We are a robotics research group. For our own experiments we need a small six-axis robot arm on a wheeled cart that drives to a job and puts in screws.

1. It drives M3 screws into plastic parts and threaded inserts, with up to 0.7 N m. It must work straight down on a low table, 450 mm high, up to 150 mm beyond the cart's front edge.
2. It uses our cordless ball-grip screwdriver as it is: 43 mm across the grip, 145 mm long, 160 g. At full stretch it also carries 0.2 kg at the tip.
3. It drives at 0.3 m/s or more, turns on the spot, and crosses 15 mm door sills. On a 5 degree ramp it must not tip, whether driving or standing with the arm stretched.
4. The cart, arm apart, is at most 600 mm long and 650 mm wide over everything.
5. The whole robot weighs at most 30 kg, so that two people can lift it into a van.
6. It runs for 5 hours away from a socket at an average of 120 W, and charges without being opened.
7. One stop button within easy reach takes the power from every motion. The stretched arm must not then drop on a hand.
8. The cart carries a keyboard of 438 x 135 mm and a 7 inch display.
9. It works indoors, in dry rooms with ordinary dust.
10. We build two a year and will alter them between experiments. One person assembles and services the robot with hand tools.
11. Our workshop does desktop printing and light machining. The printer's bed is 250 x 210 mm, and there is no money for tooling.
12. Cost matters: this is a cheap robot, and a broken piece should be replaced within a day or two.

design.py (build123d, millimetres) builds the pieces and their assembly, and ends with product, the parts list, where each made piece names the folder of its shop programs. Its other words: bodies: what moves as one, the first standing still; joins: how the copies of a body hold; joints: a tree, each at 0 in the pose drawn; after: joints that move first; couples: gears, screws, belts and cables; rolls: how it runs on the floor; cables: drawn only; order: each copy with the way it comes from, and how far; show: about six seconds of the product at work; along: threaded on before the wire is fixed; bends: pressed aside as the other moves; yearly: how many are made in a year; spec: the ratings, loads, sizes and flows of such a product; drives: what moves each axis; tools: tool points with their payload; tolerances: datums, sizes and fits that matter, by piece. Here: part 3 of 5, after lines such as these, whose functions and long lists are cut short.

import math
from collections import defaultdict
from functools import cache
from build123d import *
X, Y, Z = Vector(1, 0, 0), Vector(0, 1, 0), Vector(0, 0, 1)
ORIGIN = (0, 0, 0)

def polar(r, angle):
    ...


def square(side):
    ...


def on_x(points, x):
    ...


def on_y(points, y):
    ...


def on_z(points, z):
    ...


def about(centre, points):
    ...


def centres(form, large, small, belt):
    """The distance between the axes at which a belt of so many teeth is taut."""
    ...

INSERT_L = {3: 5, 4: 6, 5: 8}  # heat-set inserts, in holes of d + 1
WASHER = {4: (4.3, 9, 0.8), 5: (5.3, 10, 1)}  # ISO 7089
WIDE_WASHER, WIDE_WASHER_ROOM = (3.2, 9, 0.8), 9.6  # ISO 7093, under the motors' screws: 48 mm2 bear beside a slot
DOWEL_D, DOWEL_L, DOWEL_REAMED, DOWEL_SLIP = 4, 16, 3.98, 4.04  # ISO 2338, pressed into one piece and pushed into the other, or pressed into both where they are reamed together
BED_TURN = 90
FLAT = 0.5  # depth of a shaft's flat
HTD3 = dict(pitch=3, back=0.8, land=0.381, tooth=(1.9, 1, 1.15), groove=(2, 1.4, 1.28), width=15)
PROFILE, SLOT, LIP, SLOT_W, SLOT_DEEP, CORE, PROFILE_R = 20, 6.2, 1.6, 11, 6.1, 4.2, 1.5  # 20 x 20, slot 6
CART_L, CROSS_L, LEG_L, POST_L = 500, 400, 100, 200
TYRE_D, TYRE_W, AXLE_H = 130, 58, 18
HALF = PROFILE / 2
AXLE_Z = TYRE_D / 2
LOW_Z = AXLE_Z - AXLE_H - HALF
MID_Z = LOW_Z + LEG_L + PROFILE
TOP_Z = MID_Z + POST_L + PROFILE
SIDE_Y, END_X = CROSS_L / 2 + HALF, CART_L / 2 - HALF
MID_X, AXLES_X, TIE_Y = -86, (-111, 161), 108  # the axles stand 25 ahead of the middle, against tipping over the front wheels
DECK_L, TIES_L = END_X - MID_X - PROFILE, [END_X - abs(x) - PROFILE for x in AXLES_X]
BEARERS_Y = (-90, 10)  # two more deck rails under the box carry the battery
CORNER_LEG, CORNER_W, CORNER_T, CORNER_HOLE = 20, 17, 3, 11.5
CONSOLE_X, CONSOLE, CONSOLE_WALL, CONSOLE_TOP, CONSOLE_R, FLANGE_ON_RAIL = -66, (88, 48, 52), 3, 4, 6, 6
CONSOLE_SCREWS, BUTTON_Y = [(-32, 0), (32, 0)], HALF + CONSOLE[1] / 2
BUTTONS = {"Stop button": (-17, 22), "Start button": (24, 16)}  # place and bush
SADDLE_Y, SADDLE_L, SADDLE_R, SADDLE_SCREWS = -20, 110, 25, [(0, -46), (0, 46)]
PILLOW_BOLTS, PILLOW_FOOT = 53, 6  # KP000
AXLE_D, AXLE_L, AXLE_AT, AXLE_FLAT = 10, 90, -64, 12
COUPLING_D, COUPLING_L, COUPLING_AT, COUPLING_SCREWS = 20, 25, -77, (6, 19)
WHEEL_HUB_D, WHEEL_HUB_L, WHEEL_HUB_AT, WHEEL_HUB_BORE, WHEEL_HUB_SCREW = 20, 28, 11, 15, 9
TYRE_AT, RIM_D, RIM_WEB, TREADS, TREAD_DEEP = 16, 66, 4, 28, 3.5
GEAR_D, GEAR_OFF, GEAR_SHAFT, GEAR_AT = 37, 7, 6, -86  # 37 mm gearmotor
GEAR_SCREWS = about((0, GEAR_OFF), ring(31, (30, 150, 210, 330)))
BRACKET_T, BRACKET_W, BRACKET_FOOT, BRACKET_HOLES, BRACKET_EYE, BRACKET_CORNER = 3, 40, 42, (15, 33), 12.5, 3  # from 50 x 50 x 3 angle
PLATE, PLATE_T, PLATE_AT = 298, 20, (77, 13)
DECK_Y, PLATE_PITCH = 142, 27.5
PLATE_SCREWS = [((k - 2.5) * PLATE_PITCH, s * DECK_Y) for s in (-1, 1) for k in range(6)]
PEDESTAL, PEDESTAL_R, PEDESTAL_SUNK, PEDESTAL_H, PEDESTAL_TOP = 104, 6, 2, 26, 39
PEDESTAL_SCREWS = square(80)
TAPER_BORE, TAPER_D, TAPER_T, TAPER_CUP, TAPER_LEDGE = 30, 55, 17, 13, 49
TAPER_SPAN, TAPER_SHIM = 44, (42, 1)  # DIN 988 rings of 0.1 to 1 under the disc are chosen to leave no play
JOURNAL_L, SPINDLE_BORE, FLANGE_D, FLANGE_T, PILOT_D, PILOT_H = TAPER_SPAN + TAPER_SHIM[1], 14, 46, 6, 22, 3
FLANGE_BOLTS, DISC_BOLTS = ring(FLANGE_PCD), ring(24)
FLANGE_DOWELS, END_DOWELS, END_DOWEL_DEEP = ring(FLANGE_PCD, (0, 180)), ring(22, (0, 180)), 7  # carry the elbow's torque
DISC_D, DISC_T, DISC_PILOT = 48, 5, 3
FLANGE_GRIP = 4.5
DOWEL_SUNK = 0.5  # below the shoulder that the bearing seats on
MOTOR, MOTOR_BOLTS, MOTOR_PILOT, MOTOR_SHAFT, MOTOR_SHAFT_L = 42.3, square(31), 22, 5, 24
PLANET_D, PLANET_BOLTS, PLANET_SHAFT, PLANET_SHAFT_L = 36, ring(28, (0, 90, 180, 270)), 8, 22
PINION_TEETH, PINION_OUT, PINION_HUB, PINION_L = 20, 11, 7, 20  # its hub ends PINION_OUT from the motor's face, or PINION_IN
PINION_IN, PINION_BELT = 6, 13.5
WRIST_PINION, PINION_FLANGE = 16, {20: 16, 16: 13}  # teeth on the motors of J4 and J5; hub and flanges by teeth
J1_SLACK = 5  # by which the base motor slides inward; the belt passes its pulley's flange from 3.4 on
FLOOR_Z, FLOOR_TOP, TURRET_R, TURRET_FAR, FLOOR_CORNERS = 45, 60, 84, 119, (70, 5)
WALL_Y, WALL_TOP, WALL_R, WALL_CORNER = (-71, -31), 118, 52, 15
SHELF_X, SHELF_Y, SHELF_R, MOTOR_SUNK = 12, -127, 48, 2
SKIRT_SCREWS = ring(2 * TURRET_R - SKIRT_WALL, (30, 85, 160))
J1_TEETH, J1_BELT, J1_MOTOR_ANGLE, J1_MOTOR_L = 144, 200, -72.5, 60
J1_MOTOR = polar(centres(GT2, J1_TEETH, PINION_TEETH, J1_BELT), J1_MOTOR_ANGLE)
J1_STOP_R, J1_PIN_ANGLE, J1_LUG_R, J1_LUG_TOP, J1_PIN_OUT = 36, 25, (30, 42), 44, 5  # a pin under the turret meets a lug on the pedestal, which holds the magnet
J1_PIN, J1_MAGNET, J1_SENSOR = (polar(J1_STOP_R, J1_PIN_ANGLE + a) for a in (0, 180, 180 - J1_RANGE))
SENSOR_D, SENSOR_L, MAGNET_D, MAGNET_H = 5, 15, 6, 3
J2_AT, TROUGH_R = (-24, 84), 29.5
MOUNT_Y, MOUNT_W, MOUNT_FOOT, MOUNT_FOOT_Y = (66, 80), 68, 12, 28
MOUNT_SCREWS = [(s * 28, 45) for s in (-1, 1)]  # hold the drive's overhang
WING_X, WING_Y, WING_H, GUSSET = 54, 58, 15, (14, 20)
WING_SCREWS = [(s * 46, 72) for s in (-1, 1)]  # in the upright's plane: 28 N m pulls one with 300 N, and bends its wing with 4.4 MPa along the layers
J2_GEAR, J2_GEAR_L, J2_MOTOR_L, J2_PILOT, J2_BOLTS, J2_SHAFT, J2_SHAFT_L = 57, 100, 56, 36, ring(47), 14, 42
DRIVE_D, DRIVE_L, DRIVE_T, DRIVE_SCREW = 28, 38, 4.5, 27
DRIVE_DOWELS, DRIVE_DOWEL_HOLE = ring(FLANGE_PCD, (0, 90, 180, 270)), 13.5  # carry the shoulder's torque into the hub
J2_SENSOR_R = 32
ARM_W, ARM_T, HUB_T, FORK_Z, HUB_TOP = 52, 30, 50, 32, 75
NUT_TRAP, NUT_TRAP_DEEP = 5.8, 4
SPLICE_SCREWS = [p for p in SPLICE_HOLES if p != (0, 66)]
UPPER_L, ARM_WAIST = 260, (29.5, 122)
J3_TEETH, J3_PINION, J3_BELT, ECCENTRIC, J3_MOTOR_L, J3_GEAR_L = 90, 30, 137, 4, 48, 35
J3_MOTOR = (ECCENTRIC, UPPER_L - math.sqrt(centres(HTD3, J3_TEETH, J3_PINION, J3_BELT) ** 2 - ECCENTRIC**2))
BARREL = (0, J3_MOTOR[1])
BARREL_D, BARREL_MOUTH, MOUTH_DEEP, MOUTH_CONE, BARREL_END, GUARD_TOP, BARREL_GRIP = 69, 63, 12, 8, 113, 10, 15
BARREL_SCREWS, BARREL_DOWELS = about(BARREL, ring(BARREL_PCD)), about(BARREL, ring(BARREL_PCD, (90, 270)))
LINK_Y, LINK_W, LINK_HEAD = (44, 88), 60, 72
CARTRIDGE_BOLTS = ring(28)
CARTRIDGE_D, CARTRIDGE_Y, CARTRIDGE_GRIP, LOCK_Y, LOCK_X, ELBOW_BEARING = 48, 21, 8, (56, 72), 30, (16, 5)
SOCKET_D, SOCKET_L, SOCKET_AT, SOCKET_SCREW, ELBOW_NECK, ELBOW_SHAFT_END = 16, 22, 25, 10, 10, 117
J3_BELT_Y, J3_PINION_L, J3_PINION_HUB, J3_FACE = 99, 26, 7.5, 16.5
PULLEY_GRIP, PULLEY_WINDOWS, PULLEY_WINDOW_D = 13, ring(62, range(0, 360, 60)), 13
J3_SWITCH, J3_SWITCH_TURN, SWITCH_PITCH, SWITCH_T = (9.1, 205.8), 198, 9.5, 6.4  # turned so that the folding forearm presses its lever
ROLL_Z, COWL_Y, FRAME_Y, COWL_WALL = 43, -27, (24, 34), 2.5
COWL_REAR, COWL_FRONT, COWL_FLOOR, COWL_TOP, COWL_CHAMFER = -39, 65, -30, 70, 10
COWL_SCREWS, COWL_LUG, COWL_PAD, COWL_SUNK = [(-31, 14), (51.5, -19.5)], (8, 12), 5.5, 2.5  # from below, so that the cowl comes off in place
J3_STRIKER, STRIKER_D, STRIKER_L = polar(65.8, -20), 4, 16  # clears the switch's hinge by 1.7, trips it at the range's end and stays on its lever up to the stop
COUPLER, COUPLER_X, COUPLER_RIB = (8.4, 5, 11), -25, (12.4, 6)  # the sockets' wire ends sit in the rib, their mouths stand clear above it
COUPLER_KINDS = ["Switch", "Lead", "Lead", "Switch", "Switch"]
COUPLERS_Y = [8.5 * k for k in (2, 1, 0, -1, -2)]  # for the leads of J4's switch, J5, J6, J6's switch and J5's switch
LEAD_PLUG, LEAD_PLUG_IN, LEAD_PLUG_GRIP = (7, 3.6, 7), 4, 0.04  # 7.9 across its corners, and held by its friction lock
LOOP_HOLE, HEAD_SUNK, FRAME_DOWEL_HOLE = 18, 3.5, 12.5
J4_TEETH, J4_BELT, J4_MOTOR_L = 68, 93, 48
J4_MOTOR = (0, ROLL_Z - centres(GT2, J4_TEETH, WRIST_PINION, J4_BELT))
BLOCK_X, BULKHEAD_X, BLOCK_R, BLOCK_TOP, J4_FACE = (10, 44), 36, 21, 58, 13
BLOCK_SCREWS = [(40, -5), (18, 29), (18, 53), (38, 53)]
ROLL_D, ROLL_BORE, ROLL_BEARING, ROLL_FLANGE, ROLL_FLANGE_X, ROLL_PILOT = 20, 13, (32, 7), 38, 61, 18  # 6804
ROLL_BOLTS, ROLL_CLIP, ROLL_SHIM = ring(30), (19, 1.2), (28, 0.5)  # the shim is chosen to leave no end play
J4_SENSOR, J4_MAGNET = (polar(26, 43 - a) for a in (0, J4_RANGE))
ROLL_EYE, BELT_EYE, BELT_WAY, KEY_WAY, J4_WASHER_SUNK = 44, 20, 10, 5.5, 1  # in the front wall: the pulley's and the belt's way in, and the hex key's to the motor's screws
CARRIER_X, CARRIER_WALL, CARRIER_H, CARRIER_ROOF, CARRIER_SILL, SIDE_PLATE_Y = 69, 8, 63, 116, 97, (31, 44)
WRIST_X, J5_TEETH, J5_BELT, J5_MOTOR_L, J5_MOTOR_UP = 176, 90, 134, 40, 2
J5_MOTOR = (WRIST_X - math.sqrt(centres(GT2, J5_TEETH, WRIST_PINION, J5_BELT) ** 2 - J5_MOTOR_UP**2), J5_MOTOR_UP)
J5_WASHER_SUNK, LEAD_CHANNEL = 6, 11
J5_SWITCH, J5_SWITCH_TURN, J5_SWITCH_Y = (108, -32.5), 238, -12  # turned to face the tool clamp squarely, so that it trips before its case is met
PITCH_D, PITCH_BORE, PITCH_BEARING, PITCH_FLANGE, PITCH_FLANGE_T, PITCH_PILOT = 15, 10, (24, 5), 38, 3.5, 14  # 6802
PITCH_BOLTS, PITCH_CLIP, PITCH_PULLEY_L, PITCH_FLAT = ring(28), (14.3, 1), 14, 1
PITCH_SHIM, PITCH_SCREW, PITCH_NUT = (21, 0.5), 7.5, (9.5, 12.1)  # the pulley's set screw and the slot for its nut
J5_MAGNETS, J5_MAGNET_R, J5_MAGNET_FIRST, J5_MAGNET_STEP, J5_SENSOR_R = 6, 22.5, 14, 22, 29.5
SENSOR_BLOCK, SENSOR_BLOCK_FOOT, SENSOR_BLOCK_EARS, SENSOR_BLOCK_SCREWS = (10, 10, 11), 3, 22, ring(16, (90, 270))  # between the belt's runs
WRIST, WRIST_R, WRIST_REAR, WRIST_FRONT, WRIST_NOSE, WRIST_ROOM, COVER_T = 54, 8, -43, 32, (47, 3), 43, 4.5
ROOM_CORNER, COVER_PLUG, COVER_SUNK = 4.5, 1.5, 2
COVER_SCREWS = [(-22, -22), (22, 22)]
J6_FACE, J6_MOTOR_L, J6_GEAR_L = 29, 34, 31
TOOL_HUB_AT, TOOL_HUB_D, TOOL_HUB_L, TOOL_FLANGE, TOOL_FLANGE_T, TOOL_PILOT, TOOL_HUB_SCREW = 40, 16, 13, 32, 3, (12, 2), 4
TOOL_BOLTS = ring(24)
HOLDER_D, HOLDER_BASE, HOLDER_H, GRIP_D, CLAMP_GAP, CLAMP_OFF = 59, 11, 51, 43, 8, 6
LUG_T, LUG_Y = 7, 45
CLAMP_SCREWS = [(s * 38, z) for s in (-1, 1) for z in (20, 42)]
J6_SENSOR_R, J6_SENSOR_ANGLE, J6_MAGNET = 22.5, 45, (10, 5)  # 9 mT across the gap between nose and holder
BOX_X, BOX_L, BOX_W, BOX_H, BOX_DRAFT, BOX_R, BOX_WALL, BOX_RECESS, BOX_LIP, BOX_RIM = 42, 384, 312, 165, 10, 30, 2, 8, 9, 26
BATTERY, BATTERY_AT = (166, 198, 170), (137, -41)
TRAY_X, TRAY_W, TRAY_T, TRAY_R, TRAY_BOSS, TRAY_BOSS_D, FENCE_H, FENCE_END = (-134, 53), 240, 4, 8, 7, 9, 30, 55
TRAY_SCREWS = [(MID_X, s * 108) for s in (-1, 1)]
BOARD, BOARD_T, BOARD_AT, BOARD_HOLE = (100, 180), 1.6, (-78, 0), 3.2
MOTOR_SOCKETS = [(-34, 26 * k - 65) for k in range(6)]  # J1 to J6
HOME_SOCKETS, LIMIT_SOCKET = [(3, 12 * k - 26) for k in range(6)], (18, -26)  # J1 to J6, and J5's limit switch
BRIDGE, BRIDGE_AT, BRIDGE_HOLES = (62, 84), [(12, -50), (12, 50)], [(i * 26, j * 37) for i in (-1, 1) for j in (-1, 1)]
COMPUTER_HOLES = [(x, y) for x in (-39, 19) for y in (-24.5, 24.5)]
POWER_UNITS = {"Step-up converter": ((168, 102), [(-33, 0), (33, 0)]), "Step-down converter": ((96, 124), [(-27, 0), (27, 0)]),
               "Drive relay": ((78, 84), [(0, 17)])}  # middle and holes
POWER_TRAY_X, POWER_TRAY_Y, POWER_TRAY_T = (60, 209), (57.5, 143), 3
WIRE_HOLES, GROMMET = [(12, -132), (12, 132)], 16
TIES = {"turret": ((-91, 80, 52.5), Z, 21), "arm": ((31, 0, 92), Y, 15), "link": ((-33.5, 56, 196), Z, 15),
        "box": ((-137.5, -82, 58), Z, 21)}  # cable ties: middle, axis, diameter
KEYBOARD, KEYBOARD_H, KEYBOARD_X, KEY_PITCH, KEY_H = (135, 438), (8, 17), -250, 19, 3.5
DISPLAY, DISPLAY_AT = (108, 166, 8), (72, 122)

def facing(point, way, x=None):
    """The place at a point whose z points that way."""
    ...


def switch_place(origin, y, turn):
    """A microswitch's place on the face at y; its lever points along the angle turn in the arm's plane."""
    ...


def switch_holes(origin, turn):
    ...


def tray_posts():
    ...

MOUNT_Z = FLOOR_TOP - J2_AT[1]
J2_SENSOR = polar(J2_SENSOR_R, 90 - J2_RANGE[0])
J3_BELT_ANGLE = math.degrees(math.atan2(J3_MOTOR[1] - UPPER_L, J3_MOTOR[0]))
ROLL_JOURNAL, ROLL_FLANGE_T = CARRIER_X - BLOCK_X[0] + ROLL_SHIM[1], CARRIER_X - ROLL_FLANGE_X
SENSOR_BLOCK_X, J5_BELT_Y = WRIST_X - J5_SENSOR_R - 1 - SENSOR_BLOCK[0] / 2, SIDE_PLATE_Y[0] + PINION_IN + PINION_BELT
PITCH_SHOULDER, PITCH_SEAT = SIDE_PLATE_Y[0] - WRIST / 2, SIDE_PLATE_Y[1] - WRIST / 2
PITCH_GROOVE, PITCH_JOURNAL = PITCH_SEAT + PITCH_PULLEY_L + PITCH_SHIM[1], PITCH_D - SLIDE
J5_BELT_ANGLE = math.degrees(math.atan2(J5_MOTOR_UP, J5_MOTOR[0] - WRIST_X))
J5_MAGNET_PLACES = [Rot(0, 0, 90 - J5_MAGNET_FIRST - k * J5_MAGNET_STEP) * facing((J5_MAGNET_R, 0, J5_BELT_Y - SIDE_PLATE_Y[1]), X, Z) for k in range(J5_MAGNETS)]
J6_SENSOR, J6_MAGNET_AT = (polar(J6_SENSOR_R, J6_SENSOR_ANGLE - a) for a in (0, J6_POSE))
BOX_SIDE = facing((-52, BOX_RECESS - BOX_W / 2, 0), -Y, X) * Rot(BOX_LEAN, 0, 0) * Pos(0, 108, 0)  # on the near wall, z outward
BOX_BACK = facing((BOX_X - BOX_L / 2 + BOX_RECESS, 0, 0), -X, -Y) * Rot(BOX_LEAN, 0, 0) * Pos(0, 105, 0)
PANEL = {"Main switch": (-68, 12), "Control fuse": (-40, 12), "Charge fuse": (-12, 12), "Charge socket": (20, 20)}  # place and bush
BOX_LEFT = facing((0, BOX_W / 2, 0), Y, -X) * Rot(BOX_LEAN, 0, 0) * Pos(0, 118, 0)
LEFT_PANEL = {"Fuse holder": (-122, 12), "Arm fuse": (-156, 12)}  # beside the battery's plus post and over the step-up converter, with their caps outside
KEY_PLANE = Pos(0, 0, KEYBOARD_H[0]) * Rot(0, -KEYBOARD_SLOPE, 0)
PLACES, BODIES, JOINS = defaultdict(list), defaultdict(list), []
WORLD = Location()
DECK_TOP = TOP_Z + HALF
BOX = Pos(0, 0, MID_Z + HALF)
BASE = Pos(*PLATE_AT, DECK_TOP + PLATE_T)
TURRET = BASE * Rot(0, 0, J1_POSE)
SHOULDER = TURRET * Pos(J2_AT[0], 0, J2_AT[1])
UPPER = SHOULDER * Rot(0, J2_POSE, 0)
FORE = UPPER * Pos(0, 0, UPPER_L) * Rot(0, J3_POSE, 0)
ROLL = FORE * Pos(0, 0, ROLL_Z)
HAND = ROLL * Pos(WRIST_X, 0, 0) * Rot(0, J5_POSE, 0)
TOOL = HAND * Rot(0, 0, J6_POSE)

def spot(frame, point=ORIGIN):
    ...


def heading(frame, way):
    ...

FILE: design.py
def place(piece, frame, body, host=None, join="press"):
    PLACES[piece].append(frame)
    name = f"{piece}-{len(PLACES[piece])}"
    BODIES[body].append(name)
    if host:
        JOINS.append([name, host, join])
    return name


def put(names, frame=WORLD, way=Z, travel=40):
    return {"put": [names] if isinstance(names, str) else names, "from": heading(frame, way), "travel": travel}


def first(*names):
    return {"put": list(names)}


def group(name, steps, frame=WORLD, way=Z, travel=40):
    return [{"group": name, "steps": steps}, put("@" + name, frame, way, travel)]


def fit(piece, body, frame, points, out, travel=30, host=None, join="press"):
    """Screws, inserts and the like: a copy at each point, with its z pointing out."""
    return put([place(piece, frame * facing(p, out), body, host, join) for p in points], frame, out, travel)


def inserts(m, host, body, frame, points, out):
    return fit(f"Insert M{m}", body, frame, points, out, INSERT_L[m] + 1, host)


def dowels(host, body, frame, points, out):
    """Each point is a pin's inner end."""
    return fit("Dowel pin", body, frame, points, out, 12, host)

def matched_dowels(flange, printed, body, frame, points, out):
    """Once the two are bolted up, the print is drilled and reamed through the flange's holes, and the pins are driven through both; the two stay a marked pair."""
    step = fit("Dowel pin", body, frame, points, out, DOWEL_L + 2, flange)
    JOINS.extend([pin, printed, "press"] for pin in step["put"])
    return step


def bearing(size, frame, housing, still, turning, travel=20):
    """The outer ring is pressed in against the frame's z; the shaft slides through the inner one."""
    return put([place(f"Bearing {size} outer ring", frame, still, housing), place(f"Bearing {size} inner ring", frame, turning)], frame, Z, travel)


def taper_pair(frame, housing, still, turning):
    return [bearing(32006, frame * at, housing, still, turning) for at in (Pos(0, 0, -TAPER_T), Pos(0, 0, TAPER_T - TAPER_SPAN) * Rot(180, 0, 0))]


def taper_shim(frame, body):
    return fit("Shim 30", body, frame, [(0, 0, -TAPER_SPAN)], -Z)


def stepper(label, frame, still, shaft_frame, turning, back, plug=False):
    parts = [place(f"{label} motor", frame, still), place(f"{label} motor shaft", shaft_frame, turning), place(f"{label} motor case screws", frame * Pos(0, 0, -back), still)]
    return parts + [place(f"{label} motor plug", frame * Pos(0, 0, -back), still) for _ in range(plug)]


def pinion(piece, frame, body):
    return [put(place(piece, frame, body), frame, Z, 25), fit("Set screw M3x5", body, frame, [(0, MOTOR_SHAFT / 2 - FLAT + 5, PINION_HUB / 2)], Y, 10)]


def motor_screws(piece, body, frame, points, out):
    """In slots, on wide washers; they are run in lightly, and tightened once the belt is taut."""
    return [fit("Wide washer M3", body, frame, points, out), fit(piece, body, frame, [Vector(p) + out * WIDE_WASHER[2] for p in points], out)]


def belt(piece, frame, body):
    """An endless belt is looped over its pulleys by hand, from their free ends; that of J4 goes in through the frame's front wall."""
    return {"put": [place(piece, frame, body)], "in_place": "wound"}


def microswitch(body, at, turn, y, frame):
    where = frame * switch_place(at, y, turn)
    return [put([place("Microswitch", where, body), place("Microswitch lever", where, body), place("Microswitch tags", where, body)], frame, -Y, 30),
            fit("Tapping screw 2.2x13", body, frame, on_y(switch_holes(at, turn), y - SWITCH_T), -Y)]


# Cart frame
MEMBERS, SLOT_NUTS = [], defaultdict(list)
SIGNS = (-1, 1)


def members(piece, along, length, middles):
    names = [place(piece, facing(m, along, X if along == Z else Z), "cart") for m in middles]
    MEMBERS.extend((name, Vector(m), along, length) for name, m in zip(names, middles))
    return names


def slot_nut(point, out, m=5):
    """A nut under the point of a member's face; it is slid in from the member's end."""
    core = Vector(point) - out * HALF
    name, _, along, _ = next(k for k in MEMBERS if (core - k[1]).cross(k[2]).length < 0.01 and (core - k[1]).length < k[3] / 2)
    SLOT_NUTS[name].append(place(f"Slot nut M{m}", facing(Vector(point) - out * LIP, out, along), "cart"))


def bolts(piece, points, grip, m=5, washer=True):
    """Screws from above, through something grip thick, into slot nuts under the points; an M5 has a washer where there is room."""
    for p in points:
        slot_nut(p, Z, m)
    stack = [("Washer M5", grip), (piece, grip + WASHER[5][2])] if washer and m == 5 else [(piece, grip)]
    return [fit(name, "cart", WORLD, [Vector(p) + Z * z for p in points], Z, 14 + grip) for name, z in stack]


def brackets(corners):
    """Each corner is a point and the two ways in which the members leave it."""
    sides, screws = defaultdict(list), defaultdict(list)
    for point, a, b in corners:
        free = tuple(a.cross(b) * math.copysign(1, a.cross(b).dot(Vector(point))))  # the open side of the corner
        sides[free].append(place("Corner bracket", facing(point, b, a), "cart"))
        for along, out in ((a, b), (b, a)):
            slot_nut(Vector(point) + along * CORNER_HOLE, out)
            screws[tuple(out), free].append(place("Button screw M5x8", facing(Vector(point) + along * CORNER_HOLE + out * CORNER_T, out), "cart"))
    return ([put(names, WORLD, Vector(free), 30) for free, names in sides.items()]
            + [{"put": names, "path": [[22 * v for v in out], [30 * v for v in free]]} for (out, free), names in screws.items()])


def flat_corners(x, z, way):
    """Between the cross rail at x and both side rails."""
    return [((x + way * HALF, s * CROSS_L / 2, z), way * X, -s * Y) for s in SIGNS]


def upright_corners(x, z, up, ways, across=True):
    """At both uprights at x, on the level z."""
    level = z + up * HALF
    return [((x + w * HALF, s * SIDE_Y, level), w * X, up * Z) for s in SIGNS for w in ways] + [((x, s * CROSS_L / 2, level), -s * Y, up * Z) for s in SIGNS if across]


def end_corners(z, up):
    return [c for e in SIGNS for c in upright_corners(e * END_X, z, up, [-e])]


def level(z, crosses):
    return members("Side rail", X, CART_L, [(0, -SIDE_Y, z)]) + members("Cross rail", Y, CROSS_L, [(x, 0, z) for x in crosses]) + members("Side rail", X, CART_L, [(0, SIDE_Y, z)])


def loaded(names):
    """Each member is put on with its slot nuts in it."""
    steps = []
    for name, _, along, length in (k for k in MEMBERS if k[0] in names):
        steps += group(f"{name} with nuts", [first(name), put(SLOT_NUTS[name], WORLD, along, length)], WORLD, Z, 30)
    return steps


CORNERS = [(e * END_X, s * SIDE_Y) for e in SIGNS for s in SIGNS]
low_level = (level(LOW_Z, (-END_X, *AXLES_X, END_X)) + members("Rear motor tie", X, TIES_L[0], [((AXLES_X[0] - END_X) / 2, s * TIE_Y, LOW_Z) for s in SIGNS])
             + members("Front motor tie", X, TIES_L[1], [((AXLES_X[1] + END_X) / 2, s * TIE_Y, LOW_Z) for s in SIGNS]))
legs = members("Leg", Z, LEG_L, on_z(CORNERS, (LOW_Z + MID_Z) / 2))
mid_level = level(MID_Z, (-END_X, MID_X, END_X)) + members("Deck rail", X, DECK_L, [((END_X + MID_X) / 2, y, MID_Z) for y in BEARERS_Y])
posts = members("Post", Z, POST_L, on_z(CORNERS + [(MID_X, s * SIDE_Y) for s in SIGNS], (MID_Z + TOP_Z) / 2))
top_level = level(TOP_Z, (-END_X, MID_X, END_X)) + members("Deck rail", X, DECK_L, [((END_X + MID_X) / 2, PLATE_AT[1] + s * DECK_Y, TOP_Z) for s in SIGNS])

low_brackets = brackets([c for e, axle in zip(SIGNS, AXLES_X) for x in (e * END_X, axle) for c in flat_corners(x, LOW_Z, -e)]
                        + [((e * (END_X - HALF), s * TIE_Y + w * HALF, LOW_Z), -e * X, w * Y) for e in SIGNS for s in SIGNS for w in SIGNS]
                        + [((x + e * HALF, s * (TIE_Y - HALF), LOW_Z), e * X, -s * Y) for e, x in zip(SIGNS, AXLES_X) for s in SIGNS])
leg_brackets = brackets(end_corners(LOW_Z, 1))
mid_brackets = brackets(end_corners(MID_Z, -1) + flat_corners(-END_X, MID_Z, 1) + flat_corners(MID_X, MID_Z, 1)
                        + [((x + e * HALF, y + w * HALF, MID_Z), e * X, w * Y) for x, e in ((MID_X, 1), (END_X, -1)) for y, w in zip(BEARERS_Y, SIGNS)])
post_brackets = brackets(end_corners(MID_Z, 1) + upright_corners(MID_X, MID_Z, 1, SIGNS))
top_brackets = brackets(end_corners(TOP_Z, -1) + upright_corners(MID_X, TOP_Z, -1, SIGNS, False) + flat_corners(END_X, TOP_Z, -1) + flat_corners(MID_X, TOP_Z, -1)
                        + [((x + e * HALF, PLATE_AT[1] + s * DECK_Y + w * HALF, TOP_Z), e * X, w * Y)
                           for x, e, s, w in ((MID_X, 1, -1, -1), (MID_X, 1, 1, -1), (END_X, -1, -1, 1), (END_X, -1, 1, -1))])

# Wheels
WHEELS = {f"{end} {hand} wheel": facing((x, s * SIDE_Y, AXLE_Z), s * Y, -s * X) for end, x in zip(("rear", "front"), AXLES_X) for hand, s in (("right", -1), ("left", 1))}
drive_steps, wheel_steps = [], []
for wheel, frame in WHEELS.items():
    along = lambda z, frame=frame: frame * Pos(0, 0, z)
    feet = lambda points, frame=frame: [spot(frame, (x, -AXLE_H, z)) for x, z in points]
    motor = [place("Wheel motor", along(GEAR_AT), "cart"), place("Wheel motor shaft", along(GEAR_AT), wheel)]
    drive_steps += [
        put(place("Motor bracket", frame * facing((0, -AXLE_H, GEAR_AT), Y, X), "cart")),
        *bolts("Button screw M5x8", feet([(0, GEAR_AT - y) for y in BRACKET_HOLES]), BRACKET_T, washer=False),  # the gearbox is 0.75 above their heads
        {"put": motor, "path": [[25 * v for v in heading(frame, -Z)], [0, 0, 60]]},
        fit("Button screw M3x6", "cart", frame, on_z(GEAR_SCREWS, GEAR_AT + BRACKET_T), Z, 10),
        put(place("Coupling", along(COUPLING_AT), wheel), frame, Z, 20),
        put([place("Pillow block", frame, "cart"), place("Pillow block ring", frame, wheel)]),
        *bolts("Button screw M5x12", feet([(s * PILLOW_BOLTS / 2, 0) for s in SIGNS]), PILLOW_FOOT),
        put(place("Axle", along(AXLE_AT), wheel), frame, Z, AXLE_L),
        put(place("Wheel hub", along(WHEEL_HUB_AT), wheel), frame, Z, 20),
        fit("Set screw M4x5", wheel, frame, [(0, d / 2 - FLAT + 5, z) for d, z in ((GEAR_SHAFT, COUPLING_AT + COUPLING_SCREWS[0]), (AXLE_D, COUPLING_AT + COUPLING_SCREWS[1]), (AXLE_D, WHEEL_HUB_AT + WHEEL_HUB_SCREW))], Y, 12),
        fit("Set screw M3x5", wheel, frame, [(0, AXLE_D / 2 + 5, 8.4)], Y, 20)]
    web = WHEEL_HUB_AT + WHEEL_HUB_L + RIM_WEB
    wheel_steps += [put([place(p, along(TYRE_AT + TYRE_W / 2), wheel) for p in ("Rim", "Tyre")], frame, Z, 40), fit("Cap screw M4x12", wheel, frame, [(0, 0, web)], Z, 45)]

# Box and electrics
TRAY, ON_TRAY = BOX * Pos(0, 0, BOX_WALL), BOX * Pos(0, 0, BOX_WALL + TRAY_T + TRAY_BOSS)
BATTERY_PLACE = TRAY * Pos(*BATTERY_AT, 0)
COMPUTER = BOX * BOX_SIDE * Pos(0, 0, -BOX_WALL - 6) * Rot(180, 0, 0)
ON_POWER_TRAY = TRAY * Pos(0, 0, POWER_TRAY_T)
MAIN_SWITCH, CONTROL_FUSE, CHARGE_FUSE, CHARGE_SOCKET = (BOX * BOX_BACK * Pos(x, 0, 0) for x, _ in PANEL.values())
MAIN_FUSE, ARM_FUSE = (BOX * BOX_LEFT * Pos(x, 0, 0) for x, _ in LEFT_PANEL.values())
box_parts = [first(place("Box", BOX, "cart")), fit("Grommet", "cart", BOX, on_z(WIRE_HOLES, 0), Z, 10, "Box-1", "snap"), put(place("Power tray", TRAY, "cart"), travel=170)]
for unit, (at, holes) in POWER_UNITS.items():
    box_parts += [put(place(unit, ON_POWER_TRAY * Pos(*at, 0), "cart"), travel=170), fit("Cap screw M4x16", "cart", ON_POWER_TRAY, on_z(about(at, holes), 3), Z, 170),
                  fit("Lock nut M4", "cart", BOX, on_z(about(at, holes), 0), -Z, 12)]
box_parts += [fit("Cap screw M2.5x12", "cart", BOX * BOX_SIDE, on_z(COMPUTER_HOLES, 0), Z), fit("Spacer", "cart", COMPUTER, on_z(COMPUTER_HOLES, -6), Z, 15),
              put(place("Computer", COMPUTER, "cart"), COMPUTER, Z, 15), fit("Nut M2.5", "cart", COMPUTER, on_z(COMPUTER_HOLES, 1.5), Z, 20)]
for unit, frame in (("Main switch", MAIN_SWITCH), ("Control fuse", CONTROL_FUSE), ("Charge fuse", CHARGE_FUSE), ("Fuse holder", MAIN_FUSE), ("Arm fuse", ARM_FUSE)):
    box_parts += [put(place(unit, frame, "cart"), frame, Z, 55), fit(f"{unit} nut", "cart", frame, [(0, 0, -BOX_WALL)], -Z, 50)]
box_parts += [put(place("Charge socket", CHARGE_SOCKET, "cart"), CHARGE_SOCKET, -Z, 30), fit("Charge socket nut", "cart", CHARGE_SOCKET, [ORIGIN], Z)]
tray = place("Board tray", TRAY * Rot(0, 0, -BED_TURN), "cart")
box_steps = [
    *group("box", box_parts),
    *group("tray", [first(tray), inserts(3, tray, "cart", ON_TRAY, on_z(tray_posts(), 0), Z),
                    put([place("Control board", ON_TRAY * Pos(*BOARD_AT, 0), "cart")] + [place("Wheel driver", ON_TRAY * Pos(*at, 0), "cart") for at in BRIDGE_AT]),
                    fit("Cap screw M3x6", "cart", ON_TRAY, on_z(tray_posts(), BOARD_T), Z)], travel=6)[:1],
    {"put": ["@tray"], "path": [[0, 0, 40], [45, 0, 0], [0, 0, 140]]},
    *bolts("Button screw M5x12", on_z(TRAY_SCREWS, MID_Z + HALF), BOX_WALL + TRAY_T),
    put(place("Battery", BATTERY_PLACE, "cart", "Box-1", "rests"), travel=170)]
CONSOLE_PLACE = Pos(CONSOLE_X, SIDE_Y, DECK_TOP)
STOP, START = (CONSOLE_PLACE * Pos(x, BUTTON_Y, FLANGE_ON_RAIL) for x, _ in BUTTONS.values())
console_parts = [first(place("Console", CONSOLE_PLACE, "cart"))]
for unit, frame in zip(BUTTONS, (STOP, START)):
    console_parts += [put(place(unit, frame, "cart"), travel=55), fit(f"{unit} nut", "cart", frame, [(0, 0, -CONSOLE_TOP)], -Z, 55)]
console_steps = [*group("console", console_parts, travel=60), put(place("Lead saddle", Pos(MID_X, SADDLE_Y, DECK_TOP), "cart")),
                 *bolts("Button screw M5x12", on_z(about((CONSOLE_X, SIDE_Y), CONSOLE_SCREWS) + about((MID_X, SADDLE_Y), SADDLE_SCREWS), DECK_TOP), FLANGE_ON_RAIL)]
KEYBOARD_PLACE = Pos(KEYBOARD_X, 0, DECK_TOP)
DISPLAY_PLACE = KEYBOARD_PLACE * KEY_PLANE * Pos(*DISPLAY_AT, KEY_H)
desk_steps = [put(place("Keyboard", KEYBOARD_PLACE, "cart", "Side rail-5", "rests")), put(place("Display", DISPLAY_PLACE, "cart", "Keyboard-1", "rests"))]
JOINS += [["Keyboard-1", "Side rail-6", "rests"], ["Keyboard-1", "Cross rail-8", "rests"]]

# J1
J1 = TURRET * Pos(0, 0, FLOOR_Z - FLANGE_T)
J2 = UPPER * facing((0, WALL_Y[1], 0), Y, X)
J3 = FORE * facing((0, FRAME_Y[1] + FLANGE_T, 0), -Y, X)
J1_FACE = FLOOR_TOP - MOTOR_SUNK
J1_CASE = TURRET * facing((*J1_MOTOR, J1_FACE), -Z, Y)
J1_ROTOR = TURRET * Pos(*J1_MOTOR, J1_FACE) * Rot(0, 0, J1_MOTOR_ANGLE) * Rot(0, 180, 0)
J1_HALL = TURRET * Pos(*J1_SENSOR, FLOOR_Z)
pedestal, turret, skirt = place("Pedestal", BASE, "cart"), place("Turret", TURRET * Rot(0, 0, -BED_TURN), "turret"), place("Skirt", TURRET, "turret")
spindles = [place("Joint spindle", frame, body) for frame, body in ((J1, "turret"), (J2, "upper arm"), (J3, "forearm"))]
base_steps = [*group("base", [
    first(pedestal), inserts(5, pedestal, "cart", BASE, on_z(PEDESTAL_SCREWS, -PEDESTAL_SUNK), -Z),
    fit("Magnet", "cart", BASE, on_z([J1_MAGNET], J1_LUG_TOP - MAGNET_H), Z, 10, pedestal, "glue"), *taper_pair(J1, pedestal, "cart", "turret"),
    belt("Base belt", TURRET * Pos(0, 0, J1_FACE - PINION_OUT - PINION_BELT) * Rot(0, 0, J1_MOTOR_ANGLE), "turret"),
    *group("turret", [
        first(turret), inserts(4, turret, "turret", TURRET, on_z(about((J2_AT[0], 0), MOUNT_SCREWS), FLOOR_TOP), Z),
        inserts(5, turret, "turret", TURRET, on_z(about((J2_AT[0], 0), WING_SCREWS), FLOOR_Z), -Z),
        fit("Striker pin", "turret", TURRET, on_z([J1_PIN], FLOOR_Z + STRIKER_L - J1_PIN_OUT), -Z, 14, turret, "glue"),
        *taper_pair(J2, turret, "turret", "upper arm"),
        put(place("Hall switch", J1_HALL, "turret", turret, "glue")),
        *group("skirt", [first(skirt), inserts(3, skirt, "turret", TURRET, on_z(SKIRT_SCREWS, FLOOR_Z), Z)], way=-Z),
        fit("Cap screw M3x16", "turret", TURRET, on_z(SKIRT_SCREWS, FLOOR_TOP - 4), Z),
        put(spindles[0], way=-Z, travel=50), fit("Cap screw M4x10", "turret", TURRET, on_z(FLANGE_BOLTS, FLOOR_Z + FLANGE_GRIP), Z)], travel=50),
    taper_shim(J1, "turret"), put(place("Tension disc", J1 * Pos(0, 0, -JOURNAL_L), "turret"), way=-Z),
    fit("Cap screw M3x12", "turret", J1, on_z(DISC_BOLTS, -JOURNAL_L - DISC_T), -Z),
    # The motor goes down into the slack belt at the inner end of its slots, is drawn out, and is screwed tight from below before the plate goes on.
    {"group": "base drive", "steps": [first(*stepper("Base", J1_CASE, "turret", J1_ROTOR, "base rotor", J1_MOTOR_L, True)),
                                      *pinion("Motor pulley", J1_ROTOR * Pos(0, 0, PINION_OUT), "base rotor")]},
    {"put": ["@base drive"], "path": [[J1_SLACK * v for v in heading(J1_ROTOR, X)], [0, 0, 40]]},
    *motor_screws("Cap screw M3x18", "turret", TURRET, on_z(about(J1_MOTOR, MOTOR_BOLTS), FLOOR_Z), -Z),
    put(place("Arm plate", BASE, "cart"), way=-Z), fit("Cap screw M5x16", "cart", BASE, on_z(PEDESTAL_SCREWS, 9 - PLATE_T), -Z)]),
    *bolts("Cap screw M3x25", on_z(about(PLATE_AT, PLATE_SCREWS), DECK_TOP), PLATE_T, 3)]

# J2
DRIVE = UPPER * facing((0, HUB_T / 2, 0), Y, Z)
J2_CASE, J2_ROTOR = SHOULDER * facing((0, MOUNT_Y[1], 0), -Y, X), UPPER * facing((0, MOUNT_Y[1], 0), -Y, Z)
J2_MOTOR = J2_CASE * Rot(0, 0, 90)
J2_HALL = SHOULDER * facing(on_y([J2_SENSOR], HUB_T / 2 + 1.5)[0], Y)
hub, mount, drive_flange = place("Shoulder hub", UPPER, "upper arm"), place("Motor mount", SHOULDER, "turret"), place("Drive flange", DRIVE, "upper arm")
shoulder_steps = [
    *group("hub", [first(hub), fit("Magnet", "upper arm", UPPER, [(0, HUB_T / 2 - MAGNET_H, J2_SENSOR_R)], Y, 10, hub, "glue"), put(spindles[1], UPPER, -Y),
                   put(drive_flange, UPPER, Y), fit("Cap screw M4x60", "upper arm", DRIVE, on_z(FLANGE_BOLTS, DRIVE_T), Z, 70),
                   matched_dowels(drive_flange, hub, "upper arm", DRIVE, on_z(DRIVE_DOWELS, DRIVE_T - DOWEL_L), Z)], UPPER, Y, 160),
    taper_shim(J2, "upper arm"), put(place("Tension disc", J2 * Pos(0, 0, -JOURNAL_L), "upper arm"), UPPER, -Y),
    fit("Cap screw M3x12", "upper arm", J2, on_z(DISC_BOLTS[1::2], -JOURNAL_L - DISC_T), -Z),
    *group("shoulder drive", [
        first(place("Shoulder gearbox", J2_CASE, "turret"), place("Shoulder motor", J2_MOTOR, "turret"), place("Shoulder motor shaft", J2_ROTOR, "upper arm"),
              place("Shoulder motor plug", J2_MOTOR * Pos(0, 0, -J2_GEAR_L - J2_MOTOR_L), "turret")),
        put(place("Key", J2_ROTOR, "upper arm", "Shoulder motor shaft-1"), UPPER, Z, 10), put(mount, UPPER, -Y, 50),
        fit("Cap screw M5x16", "turret", SHOULDER, on_y(J2_BOLTS, MOUNT_Y[0] + 5), -Y, 45), put(place("Hall switch", J2_HALL, "turret", mount, "glue"), UPPER, -Y, 20)], UPPER, Y, 100),
    # The gearbox's shaft in the drive flange is the mount's pilot: the screws are tightened where it has come to stand.
    *[fit(piece, "turret", SHOULDER, on_z(WING_SCREWS, MOUNT_Z + WING_H + z), Z, 34) for piece, z in (("Washer M5", 0), ("Cap screw M5x30", WASHER[5][2]))],
    fit("Cap screw M4x20", "turret", SHOULDER, on_z(MOUNT_SCREWS, MOUNT_Z + MOUNT_FOOT), Z, 24),
    fit("Set screw M4x5", "upper arm", DRIVE, [(J2_SHAFT / 2 + 2 + 5, 0, DRIVE_SCREW)], X, 12)]

# J3
J3_BELT_PLACE = UPPER * facing((0, J3_BELT_Y, UPPER_L), -Y, X) * Rot(0, 0, J3_BELT_ANGLE)
J3_PULLEY = J3_BELT_PLACE * Pos(centres(HTD3, J3_TEETH, J3_PINION, J3_BELT), 0, J3_FACE / 2 + 1 - J3_PINION_L) * Rot(0, 0, 90)
J3_ROTOR = J3_PULLEY * Pos(0, 0, J3_BELT_Y + J3_PINION_L - J3_FACE / 2 - 1 - CARTRIDGE_Y) * Rot(0, 180, 0)
J3_CASE = UPPER * facing(on_y([J3_MOTOR], CARTRIDGE_Y)[0], Y, X) * Rot(0, 0, -45)
CARTRIDGE = UPPER * Pos(0, 0, BARREL[1])
upper_arm, link, cartridge = place("Upper arm", UPPER, "upper arm"), place("Elbow link", UPPER, "upper arm"), place("Drive cartridge", CARTRIDGE, "upper arm")
elbow_shaft = place("Elbow shaft", J3_ROTOR * Pos(0, 0, SOCKET_AT - CARTRIDGE_Y), "elbow rotor")
upper_steps = [
    *group("upper arm", [
        first(upper_arm), inserts(3, upper_arm, "upper arm", UPPER, on_y(BARREL_SCREWS, LINK_Y[0]), Y),
        dowels(upper_arm, "upper arm", UPPER, on_y(BARREL_DOWELS, LINK_Y[0] - DOWEL_L / 2), Y),
        *group("elbow link", [first(link), *taper_pair(J3, link, "upper arm", "forearm"), *microswitch("upper arm", J3_SWITCH, J3_SWITCH_TURN, LINK_Y[0], UPPER)], UPPER, Y),
        fit("Cap screw M3x20", "upper arm", UPPER, on_y(BARREL_SCREWS, LINK_Y[0] + BARREL_GRIP), Y, 80),
        *group("elbow drive", [
            first(*stepper("Elbow", J3_CASE, "upper arm", J3_ROTOR, "elbow rotor", J3_MOTOR_L + J3_GEAR_L, True)), put(elbow_shaft, UPPER, Y),
            fit("Set screw M4x5", "elbow rotor", J3_ROTOR, [(0, PLANET_SHAFT / 2 - FLAT + 5, SOCKET_AT - CARTRIDGE_Y + SOCKET_SCREW)], Y, 10),
            *group("cartridge", [first(cartridge), inserts(4, cartridge, "upper arm", CARTRIDGE, [(CARTRIDGE_D / 2 - 0.2, y, 0) for y in LOCK_Y], X)], UPPER, Y, 100),
            fit("Cap screw M3x12", "upper arm", UPPER, on_y(about(J3_MOTOR, CARTRIDGE_BOLTS), CARTRIDGE_Y + CARTRIDGE_GRIP), Y, 80),
            bearing(688, J3_ROTOR * Pos(0, 0, LINK_Y[1] - ELBOW_BEARING[1] - CARTRIDGE_Y), cartridge, "upper arm", "elbow rotor", 40)], UPPER, -Y, 140),
        *[fit(piece, "upper arm", CARTRIDGE, [(x, y, 0) for y in LOCK_Y], X) for piece, x in (("Washer M4", LOCK_X), ("Cap screw M4x12", LOCK_X + WASHER[4][2]))],
        put(place("Elbow motor pulley", J3_PULLEY, "elbow rotor"), UPPER, Y),
        fit("Set screw M4x5", "elbow rotor", J3_PULLEY, [(0, PLANET_SHAFT / 2 - FLAT + 5, J3_PINION_HUB / 2)], Y, 15)], UPPER, Z, 50),
    fit("Lock nut M3", "upper arm", UPPER * Pos(0, HUB_T / 2 - NUT_TRAP_DEEP, 0), on_y(SPLICE_SCREWS, 0), Y, 8), fit("Cap screw M3x50", "upper arm", UPPER, on_y(SPLICE_SCREWS, -HUB_T / 2), -Y, 55)]

# J4, J5 and J6
J4_BELT_PLACE = FORE * facing((BULKHEAD_X + PINION_IN + PINION_BELT, 0, ROLL_Z), X, -Z)
J4_ROTOR = FORE * facing(on_x([J4_MOTOR], BULKHEAD_X)[0], X, -Z) * Rot(0, 0, 180 / WRIST_PINION)
J4_CASE = FORE * facing(on_x([J4_MOTOR], BULKHEAD_X)[0], X, -Y)
J4 = ROLL * facing((CARRIER_X, 0, 0), X, Y)
J4_HALL = ROLL * facing(on_x([J4_SENSOR], COWL_FRONT)[0], -X)
J5_BELT_PLACE = ROLL * facing((WRIST_X, J5_BELT_Y, 0), Y, X) * Rot(0, 0, -J5_BELT_ANGLE)
J5_ROTOR = ROLL * facing(on_y([J5_MOTOR], SIDE_PLATE_Y[0])[0], Y, X) * Rot(0, 0, -J5_BELT_ANGLE)
J5_CASE = ROLL * facing(on_y([J5_MOTOR], SIDE_PLATE_Y[0])[0], Y, Z)
J5 = HAND * facing((0, WRIST / 2, 0), Y, X)
PITCH_PULLEY = J5 * Pos(0, 0, PITCH_SEAT)
J5_HALL, J5_BLOCK = ROLL * facing((WRIST_X - J5_SENSOR_R, J5_BELT_Y, 0), -X), ROLL * facing((SENSOR_BLOCK_X, SIDE_PLATE_Y[1], 0), Y, X)
COUPLERS = [FORE * Pos(COUPLER_X, y, -COUPLER_RIB[1] / 2) for y in COUPLERS_Y]
J6_CASE, J6_ROTOR = HAND * Pos(0, 0, J6_FACE), TOOL * Pos(0, 0, J6_FACE)
J6_HALL = HAND * facing((*J6_SENSOR, WRIST_FRONT + WRIST_NOSE[1]), -Z)
HOLDER = TOOL * Pos(0, 0, TOOL_HUB_AT + TOOL_HUB_L)
frame_piece, roll_block = place("Forearm frame", FORE, "forearm"), place("Roll block", FORE, "forearm")
carrier, roll_shaft, roll_pulley = place("Wrist carrier", ROLL, "carrier"), place("Roll shaft", J4, "carrier"), place("Roll pulley", J4 * Pos(0, 0, -ROLL_FLANGE_T), "carrier")
housing, pitch_spindle, holder = place("Wrist housing", HAND, "wrist"), place("Pitch spindle", J5, "wrist"), place("Tool holder", HOLDER, "tool")
pitch_pulley, sensor_block = place("Pitch pulley", PITCH_PULLEY, "wrist"), place("Sensor block", J5_BLOCK, "carrier")
couplers = [place(f"{kind} coupler", at, "forearm", frame_piece, "glue") for kind, at in zip(COUPLER_KINDS, COUPLERS)]

wrist_steps = [
    *group("wrist", [
        first(housing), inserts(3, housing, "wrist", J5, on_z(PITCH_BOLTS, 0), Z),
        put(place("Hall switch", J6_HALL, "wrist", housing, "glue"), HAND, -Z, 90),
        put(stepper("Tool", J6_CASE, "wrist", J6_ROTOR, "tool", J6_MOTOR_L + J6_GEAR_L), HAND, -Z, 100),
        fit("Sunk screw M3x10", "wrist", HAND, on_z(PLANET_BOLTS, WRIST_FRONT + WRIST_NOSE[1]), Z),
        put(place("Wrist cover", HAND * Pos(0, 0, WRIST_REAR), "wrist"), HAND, -Z), fit("Tapping screw 2.2x9.5", "wrist", HAND, on_z(COVER_SCREWS, WRIST_REAR - COVER_T + COVER_SUNK), -Z),
        put(pitch_spindle, HAND, Y), fit("Sunk screw M3x8", "wrist", J5, on_z(PITCH_BOLTS, PITCH_FLANGE_T), Z)], ROLL, -Y, 90),
    *group("pitch pulley", [first(pitch_pulley), put([place("Magnet", PITCH_PULLEY * at, "wrist", pitch_pulley, "glue") for at in J5_MAGNET_PLACES], PITCH_PULLEY, Z, 12),
                            put(place("Nut M3", PITCH_PULLEY * facing((0, PITCH_NUT[1], PITCH_SCREW), -Y, X), "wrist"), PITCH_PULLEY, Z, 12),
                            fit("Set screw M3x8", "wrist", PITCH_PULLEY, [(0, PITCH_D / 2 - PITCH_FLAT + 8, PITCH_SCREW)], Y, 22)], ROLL, Y),
    fit("Shim 15", "wrist", PITCH_PULLEY, [(0, 0, PITCH_PULLEY_L)], Z, 10),
    put(place("Circlip 15", J5 * Pos(0, 0, PITCH_GROOVE), "wrist", pitch_spindle, "snap"), ROLL, Y, 20),
    *group("pitch sensor", [first(sensor_block), put(place("Hall switch", J5_HALL, "carrier", sensor_block, "glue"), ROLL, -X, 20)], ROLL, Y),
    fit("Tapping screw 2.2x9.5", "carrier", J5_BLOCK, on_z(SENSOR_BLOCK_SCREWS, SENSOR_BLOCK_FOOT), Z),
    *group("pitch motor", [first(*stepper("Pitch", J5_CASE, "carrier", J5_ROTOR, "pitch rotor", J5_MOTOR_L)),
                           *pinion("Small motor pulley", J5_ROTOR * Pos(0, 0, PINION_IN), "pitch rotor")], ROLL, -Y, 90),
    *motor_screws("Cap screw M3x12", "carrier", ROLL, on_y(about(J5_MOTOR, MOTOR_BOLTS), SIDE_PLATE_Y[1] - J5_WASHER_SUNK), Y),
    *microswitch("carrier", J5_SWITCH, J5_SWITCH_TURN, J5_SWITCH_Y, ROLL),
    belt("Pitch belt", J5_BELT_PLACE, "carrier"),
    put([place(f"{kind} plug", at * Pos(0, 0, COUPLER[2] - LEAD_PLUG_IN), "forearm", name) for kind, at, name in zip(COUPLER_KINDS, COUPLERS, couplers)], FORE, Z, 12)]
forearm_steps = [
    *group("forearm", [
        first(frame_piece), put(spindles[2], FORE, Y),
        fit("Cap screw M4x10", "forearm", FORE, on_y(FLANGE_BOLTS, FRAME_Y[1] - FLANGE_GRIP), -Y, 70),
        matched_dowels(spindles[2], frame_piece, "forearm", J3, on_z(FLANGE_DOWELS, DOWEL_SUNK + DOWEL_L), -Z),
        dowels(spindles[2], "forearm", J3, on_z(END_DOWELS, END_DOWEL_DEEP - JOURNAL_L), -Z),
        fit("Striker pin", "forearm", FORE, on_y([J3_STRIKER], FRAME_Y[1] - STRIKER_L / 2), Y, 12, frame_piece, "glue"),
        put(place("Hall switch", J4_HALL, "forearm", frame_piece, "glue"), FORE, X, 20),
        put(couplers, FORE, Z, 12),
        *group("roll drive", [
            first(roll_block), inserts(3, roll_block, "forearm", FORE, on_y(BLOCK_SCREWS, FRAME_Y[0]), Y),
            *[bearing(6804, ROLL * facing((x - way.X * ROLL_BEARING[1], 0, 0), way), roll_block, "forearm", "carrier") for x, way in zip(BLOCK_X, (-X, X))],
            *group("roll motor", [first(*stepper("Roll", J4_CASE, "forearm", J4_ROTOR, "roll rotor", J4_MOTOR_L, True)),
                                  *pinion("Small motor pulley", J4_ROTOR * Pos(0, 0, PINION_IN), "roll rotor")], FORE, -X),
            *motor_screws("Cap screw M3x12", "forearm", FORE, on_x(about(J4_MOTOR, MOTOR_BOLTS), BLOCK_X[1] - J4_WASHER_SUNK), X)], FORE, -Y, 60),
        fit("Cap screw M3x12", "forearm", FORE, on_y(BLOCK_SCREWS, FRAME_Y[1] - HEAD_SUNK), Y),
        belt("Roll belt", J4_BELT_PLACE, "forearm"),
        *group("carrier", [
            first(carrier), fit("Magnet", "carrier", ROLL, on_x([J4_MAGNET], CARRIER_X + MAGNET_H), -X, 10, carrier, "glue"),
            *[bearing(6802, ROLL * facing((WRIST_X, y - way.Y * PITCH_BEARING[1], 0), way), carrier, "carrier", "wrist") for y, way in zip(SIDE_PLATE_Y, (-Y, Y))],
            put(roll_shaft, ROLL, -X), *group("roll pulley", [first(roll_pulley), inserts(3, roll_pulley, "carrier", J4, on_z(ROLL_BOLTS, -ROLL_FLANGE_T), Z)], ROLL, -X, 60),
            fit("Cap screw M3x20", "carrier", J4, on_z(ROLL_BOLTS, CARRIER_WALL - 4), Z, 50)], ROLL, X, 70),
        fit("Shim 20", "carrier", J4, [(0, 0, ROLL_SHIM[1] - ROLL_JOURNAL)], -Z, 8),
        put(place("Circlip 20", J4 * Pos(0, 0, -ROLL_JOURNAL - ROLL_CLIP[1]), "carrier", roll_shaft, "snap"), ROLL, -X, 20),
        *wrist_steps,
        put(place("Cowl", FORE, "forearm"), FORE, -Y, 60), fit("Tapping screw 2.9x13", "forearm", FORE, on_z(COWL_SCREWS, COWL_FLOOR + COWL_SUNK), -Z, 20)], FORE, -Y, 55),
    taper_shim(J3, "forearm"), put(place("Elbow pulley", J3 * Pos(0, 0, -JOURNAL_L), "forearm"), FORE, Y), fit("Cap screw M3x20", "forearm", J3, on_z(DISC_BOLTS, -JOURNAL_L - PULLEY_GRIP), -Z, 40),
    belt("Elbow belt", J3_BELT_PLACE, "upper arm")]
tool_steps = [
    *group("tool holder", [
        first(holder), inserts(3, holder, "tool", HOLDER, on_z(TOOL_BOLTS, 0), -Z), inserts(3, holder, "tool", HOLDER, on_x(CLAMP_SCREWS, -CLAMP_GAP / 2 - LUG_T), -X),
        fit("Large magnet", "tool", HOLDER, on_z([J6_MAGNET_AT], J6_MAGNET[1]), -Z, 10, holder, "glue"),
        put(place("Tool hub", TOOL * Pos(0, 0, TOOL_HUB_AT), "tool"), TOOL, -Z), fit("Black screw M3x8", "tool", HOLDER, on_z(TOOL_BOLTS, -TOOL_FLANGE_T), -Z)], TOOL, Z, 20),
    *[fit("Black screw M3x6", "tool", TOOL, [(0, s * (r + 6), TOOL_HUB_AT + TOOL_HUB_SCREW)], s * Y, 12) for s, r in ((1, PLANET_SHAFT / 2 - FLAT), (-1, PLANET_SHAFT / 2))],
    put(place("Screwdriver", HOLDER * Pos(0, 0, HOLDER_BASE), "tool"), TOOL, X, 50),
    put(place("Tool clamp", HOLDER, "tool"), TOOL, X), fit("Black screw M3x30", "tool", HOLDER, on_x(CLAMP_SCREWS, CLAMP_GAP / 2 + LUG_T), X, 40)]

tie_steps = [{"put": [place(piece, frame * facing(*TIES[where][:2], out), body, host, "tie")], "in_place": "tied"} for piece, where, frame, out, body, host in (
    ("Long cable tie", "turret", TURRET, -X - 3 * Y, "turret", turret), ("Cable tie", "arm", UPPER, X + 2 * Z, "upper arm", upper_arm), ("Cable tie", "link", UPPER, 2 * Y - X, "upper arm", link),
    ("Long cable tie", "box", BOX, X, "cart", "Box-1"))]

# Set screws, wheel screws and all other screws that end in metal without a lock nut get medium threadlocker.
# The wrist's leads go through the pitch spindle, the carrier's channel and the roll shaft with their small plugs on, the thin ones first. The pitch motor is not yet in,
# so that the channel's corner lies open. The plugs go into their sockets last, and are pulled again with the cowl off.
# The pitch pulley's magnets all have the same pole outward.
# The roll belt is tensioned with the cowl off and the carrier rolled to +90, where a straight key passes it and the front wall to all four screws.
# On the cart, the base belt is tensioned again with an angled key, which has 41 under the screws.
# The arm comes off with its loom: thirteen plugs at the board, and the tie on the box's wall.
ORDER = [*loaded(low_level), *low_brackets, *drive_steps, *loaded(legs), *leg_brackets, *loaded(mid_level), *mid_brackets, *loaded(posts), *post_brackets, *box_steps,
         *loaded(top_level), *top_brackets, *wheel_steps, *base_steps, *console_steps, *shoulder_steps, *upper_steps, *forearm_steps, *tool_steps, *tie_steps, *desk_steps]


def copies(piece, shape):
    return [at * shape for at in PLACES[piece]]


# ---------------------------------------------------------------- Cables

CABLES = []
BOARD_TOP = ON_TRAY * Pos(*BOARD_AT, BOARD_T)
LOOP_AT, LOOP_R, LOOP_PITCH, LOOP_TURNS = (-62, -88, 286), 42, 22, 2  # 530 of spare lead; wrapping the skirt at J1 = -150 takes 335
SHOULDER_LOOP, WRIST_LOOP = ((0, 52, 64), 21), ((0, -39, 126), 20)  # middle and radius of the slack for J2, and of that for J5's limit switch, which lies flat on the arm's front edge
TRUNK_LANES = [(3.7 * (k // 3 - 1.5), 3.7 * (k % 3 - 1)) for k in range(12)] + [(0, 1.85)]
BLACK, RED, WHITE, BLUE, YELLOW, GREEN = (f"{colour} plastic" for colour in ("black", "red", "white", "blue", "yellow", "green"))


def via(body, frame, *points):
    return [(body, (frame * Pos(*p)).position) for p in points]


def cart(*points):
    return via("cart", WORLD, *points)


def tangents(route):
    legs = [(b[1] - a[1]) for a, b in zip(route, route[1:])]
    return [legs[0].normalized(), *[(a.normalized() * b.length + b.normalized() * a.length).normalized() for a, b in zip(legs, legs[1:])], legs[-1].normalized()]


def lane(route, across, a, b=0):
    """A route moved aside within its bundle: a along across, b square to it."""
    return [(body, p + (e := (across - t * across.dot(t)).normalized()) * a + t.cross(e) * b) for (body, p), t in zip(route, tangents(route))]


def cable(d, finish, *routes):
    route = [p for r in routes for p in r]
    CABLES.append({"d": d, "finish": finish, "through": [[body, [round(v, 2) for v in p], [round(v, 3) for v in t]] for (body, p), t in zip(route, tangents(route))]})


def cores(across, *routes):
    """A stepper's four loose wires."""
    route = [p for r in routes for p in r]
    for colour, offset in zip((BLACK, GREEN, RED, BLUE), square(1.4)):
        cable(1.3, colour, lane(route, across, *offset))


def socket(at):
    return via("cart", BOARD_TOP, *[(*at, z) for z in (0, 12, 26)])


def coil(middle, r, start, turns, pitch):
    """Points of loose turns about y, clockwise in x and z from the angle start."""
    x, y, z = middle
    return [(x + dx, y + pitch * n / 8, z + dz) for n in range(round(8 * turns) + 1) for dx, dz in [polar(r, start - 45 * n)]]


def trunk(at, k):
    """From a socket through the tie on the box's wall, round the loop that pays out as the base swings, over the saddle and through the turret's tie.
    What is paid out lies on the plate, 13 below the base belt and its pulley."""
    a, b = TRUNK_LANES[k]
    x, y, z = TIES["box"][0]
    route = via("cart", BOX, (-96, y + 8, z - 4), (-108, y - 6, z - 18), (-124, y - 6, z - 22), (x + 1.5, y - 1, z - 12), (x + 2, y, z), (x + 4, y - 1, z + 16), (-114, y - 5, z + 38))
    route += cart(*coil(LOOP_AT, LOOP_R, 180, LOOP_TURNS, LOOP_PITCH), (-104, -36, 322), (-105, -27, 355), (-105, -22, 382), (-97, -19, 406), (-78, -18, 421))
    x, y, z = TIES["turret"][0]
    route += via("turret", TURRET, (x - 4, y + 3, z - 16), (x - 1, y, z), (x, y, z + 20), (-80, y - 2, 102))
    return socket(at) + lane(route, Vector(heading(TURRET, (0.6, 0.8, 0))), a, b)


def climb(a, b):
    """From the turret, round a loop on the far side of the upper arm, to its front edge."""
    route = via("turret", TURRET, (-66, 62, 126)) + via("upper arm", UPPER, *coil(*SHOULDER_LOOP, 180, 1.25, -16), (20, 25, 91))
    return lane(route, Vector(heading(UPPER, (-0.3, 1, 0.3))), a, b)


def over_gearbox(y):
    return via("turret", TURRET, (-58, y, 118), (-26, y, 120))


def forearm_lead(a, b, loop):
    """Through the tie on the front edge, round the elbow motor, through the tie on the link and into the cowl."""
    route = via("upper arm", UPPER * Pos(a, 0, b), (32, 12, 92), (32, 0, 92), *loop)
    route += via("upper arm", UPPER * Pos(a, b, 0), (-35, 52, 187), (-34.5, 56, 196), (-35, 52, 207))
    return route + via("upper arm", UPPER * Pos(a, 0, b), (-34, 38, 212), (-24, 27, 204), (-8, 22, 198), (6, 12, 198), (5, 0, 203), (-10, -2, 210))


def coupler(k, way):
    """Out of a socket's lower end (-1), or out of its plug (1)."""
    end = COUPLER[2] - LEAD_PLUG_IN + LEAD_PLUG[2] if way > 0 else 0
    return via("forearm", COUPLERS[k], (0, 0, end), (0.8, 0, end + 4.5 * way))


def wrist_lead(k, d, start, loop, offset, *beyond):
    """One lead from the board to a coupler, and the unit's own from there on."""
    y = COUPLERS_Y[k] * 0.4 + math.copysign(9, COUPLERS_Y[k])
    cable(d, BLACK, start, forearm_lead(*offset, loop), via("forearm", FORE, (2, y, -47), (-12, y, -40), (-18, y, -29)), coupler(k, -1)[::-1])
    cable(d, BLACK, coupler(k, 1), *beyond)


ASKEW = Vector(heading(TURRET, (0.6, 0.7, -0.4)))
UNDER_MOTOR = [(32.5, -14, 94), (25, -21, 100), (11, -22, 109), (-14, -22, 120), (-33, -19, 138), (-41, -4, 156), (-44, 18, 172), (-40, 38, 180)]
OVER_MOTOR = [(36, -14, 100), (40, -18, 120), (40, -14, 150), (28, -2, 178), (2, 10, 188), (-22, 24, 186), (-33, 38, 183)]

# Turret
cores(ASKEW, trunk(MOTOR_SOCKETS[0], 11), over_gearbox(98),
      via("turret", TURRET, (12, 100, 104), (36, 86, 78), (54, 48, 65), (62, 29, 62.5), (68, 15, 54), (73, 0, 53), (82, -14, 53.3), (89, -32, 51.5), (88, -54, 60), (87, -70, 72), (80, -94, 94)),
      via("turret", J1_CASE, *[(0, MOTOR / 2 + y, z - J1_MOTOR_L) for y, z in ((19, 8), (12, 4.75), (8, 4.75))]))
cores(ASKEW, trunk(MOTOR_SOCKETS[1], 10)[:-1], via("turret", TURRET, (-86, 96, 94), (-76, 130, 98), (-74, 180, 90), (-80, 216, 84)),
      via("turret", J2_MOTOR, *[(0, J2_GEAR / 2 + y, 4.75 - J2_GEAR_L - J2_MOTOR_L) for y in (15, 8)]))
cable(2, BLACK, trunk(HOME_SOCKETS[0], 9), over_gearbox(92), via("turret", TURRET, (6, 88, 108), (19, 62, 88), (20.5, 38, 76)), via("turret", J1_HALL, (0, 0, SENSOR_L + 10), (0, 0, SENSOR_L + 4), (0, 0, SENSOR_L)))
cable(2, BLACK, trunk(HOME_SOCKETS[1], 8), via("turret", TURRET, (-70, 66, 110), (-57, 56, 104)), via("turret", J2_HALL, (0, 0, SENSOR_L + 6), (0, 0, SENSOR_L + 3), (0, 0, SENSOR_L)))
# Upper arm
cores(ASKEW, trunk(MOTOR_SOCKETS[2], 0), climb(-6, 0), via("upper arm", UPPER, (30, 17, 84), (33, 8, 86), (33, 0, 86.8), (37, -14, 90), (40, -25, 106), (42, -42, 115)),
      via("upper arm", J3_CASE, *[(0, MOTOR / 2 + y, 4.75 - J3_MOTOR_L - J3_GEAR_L) for y in (13, 8)]))
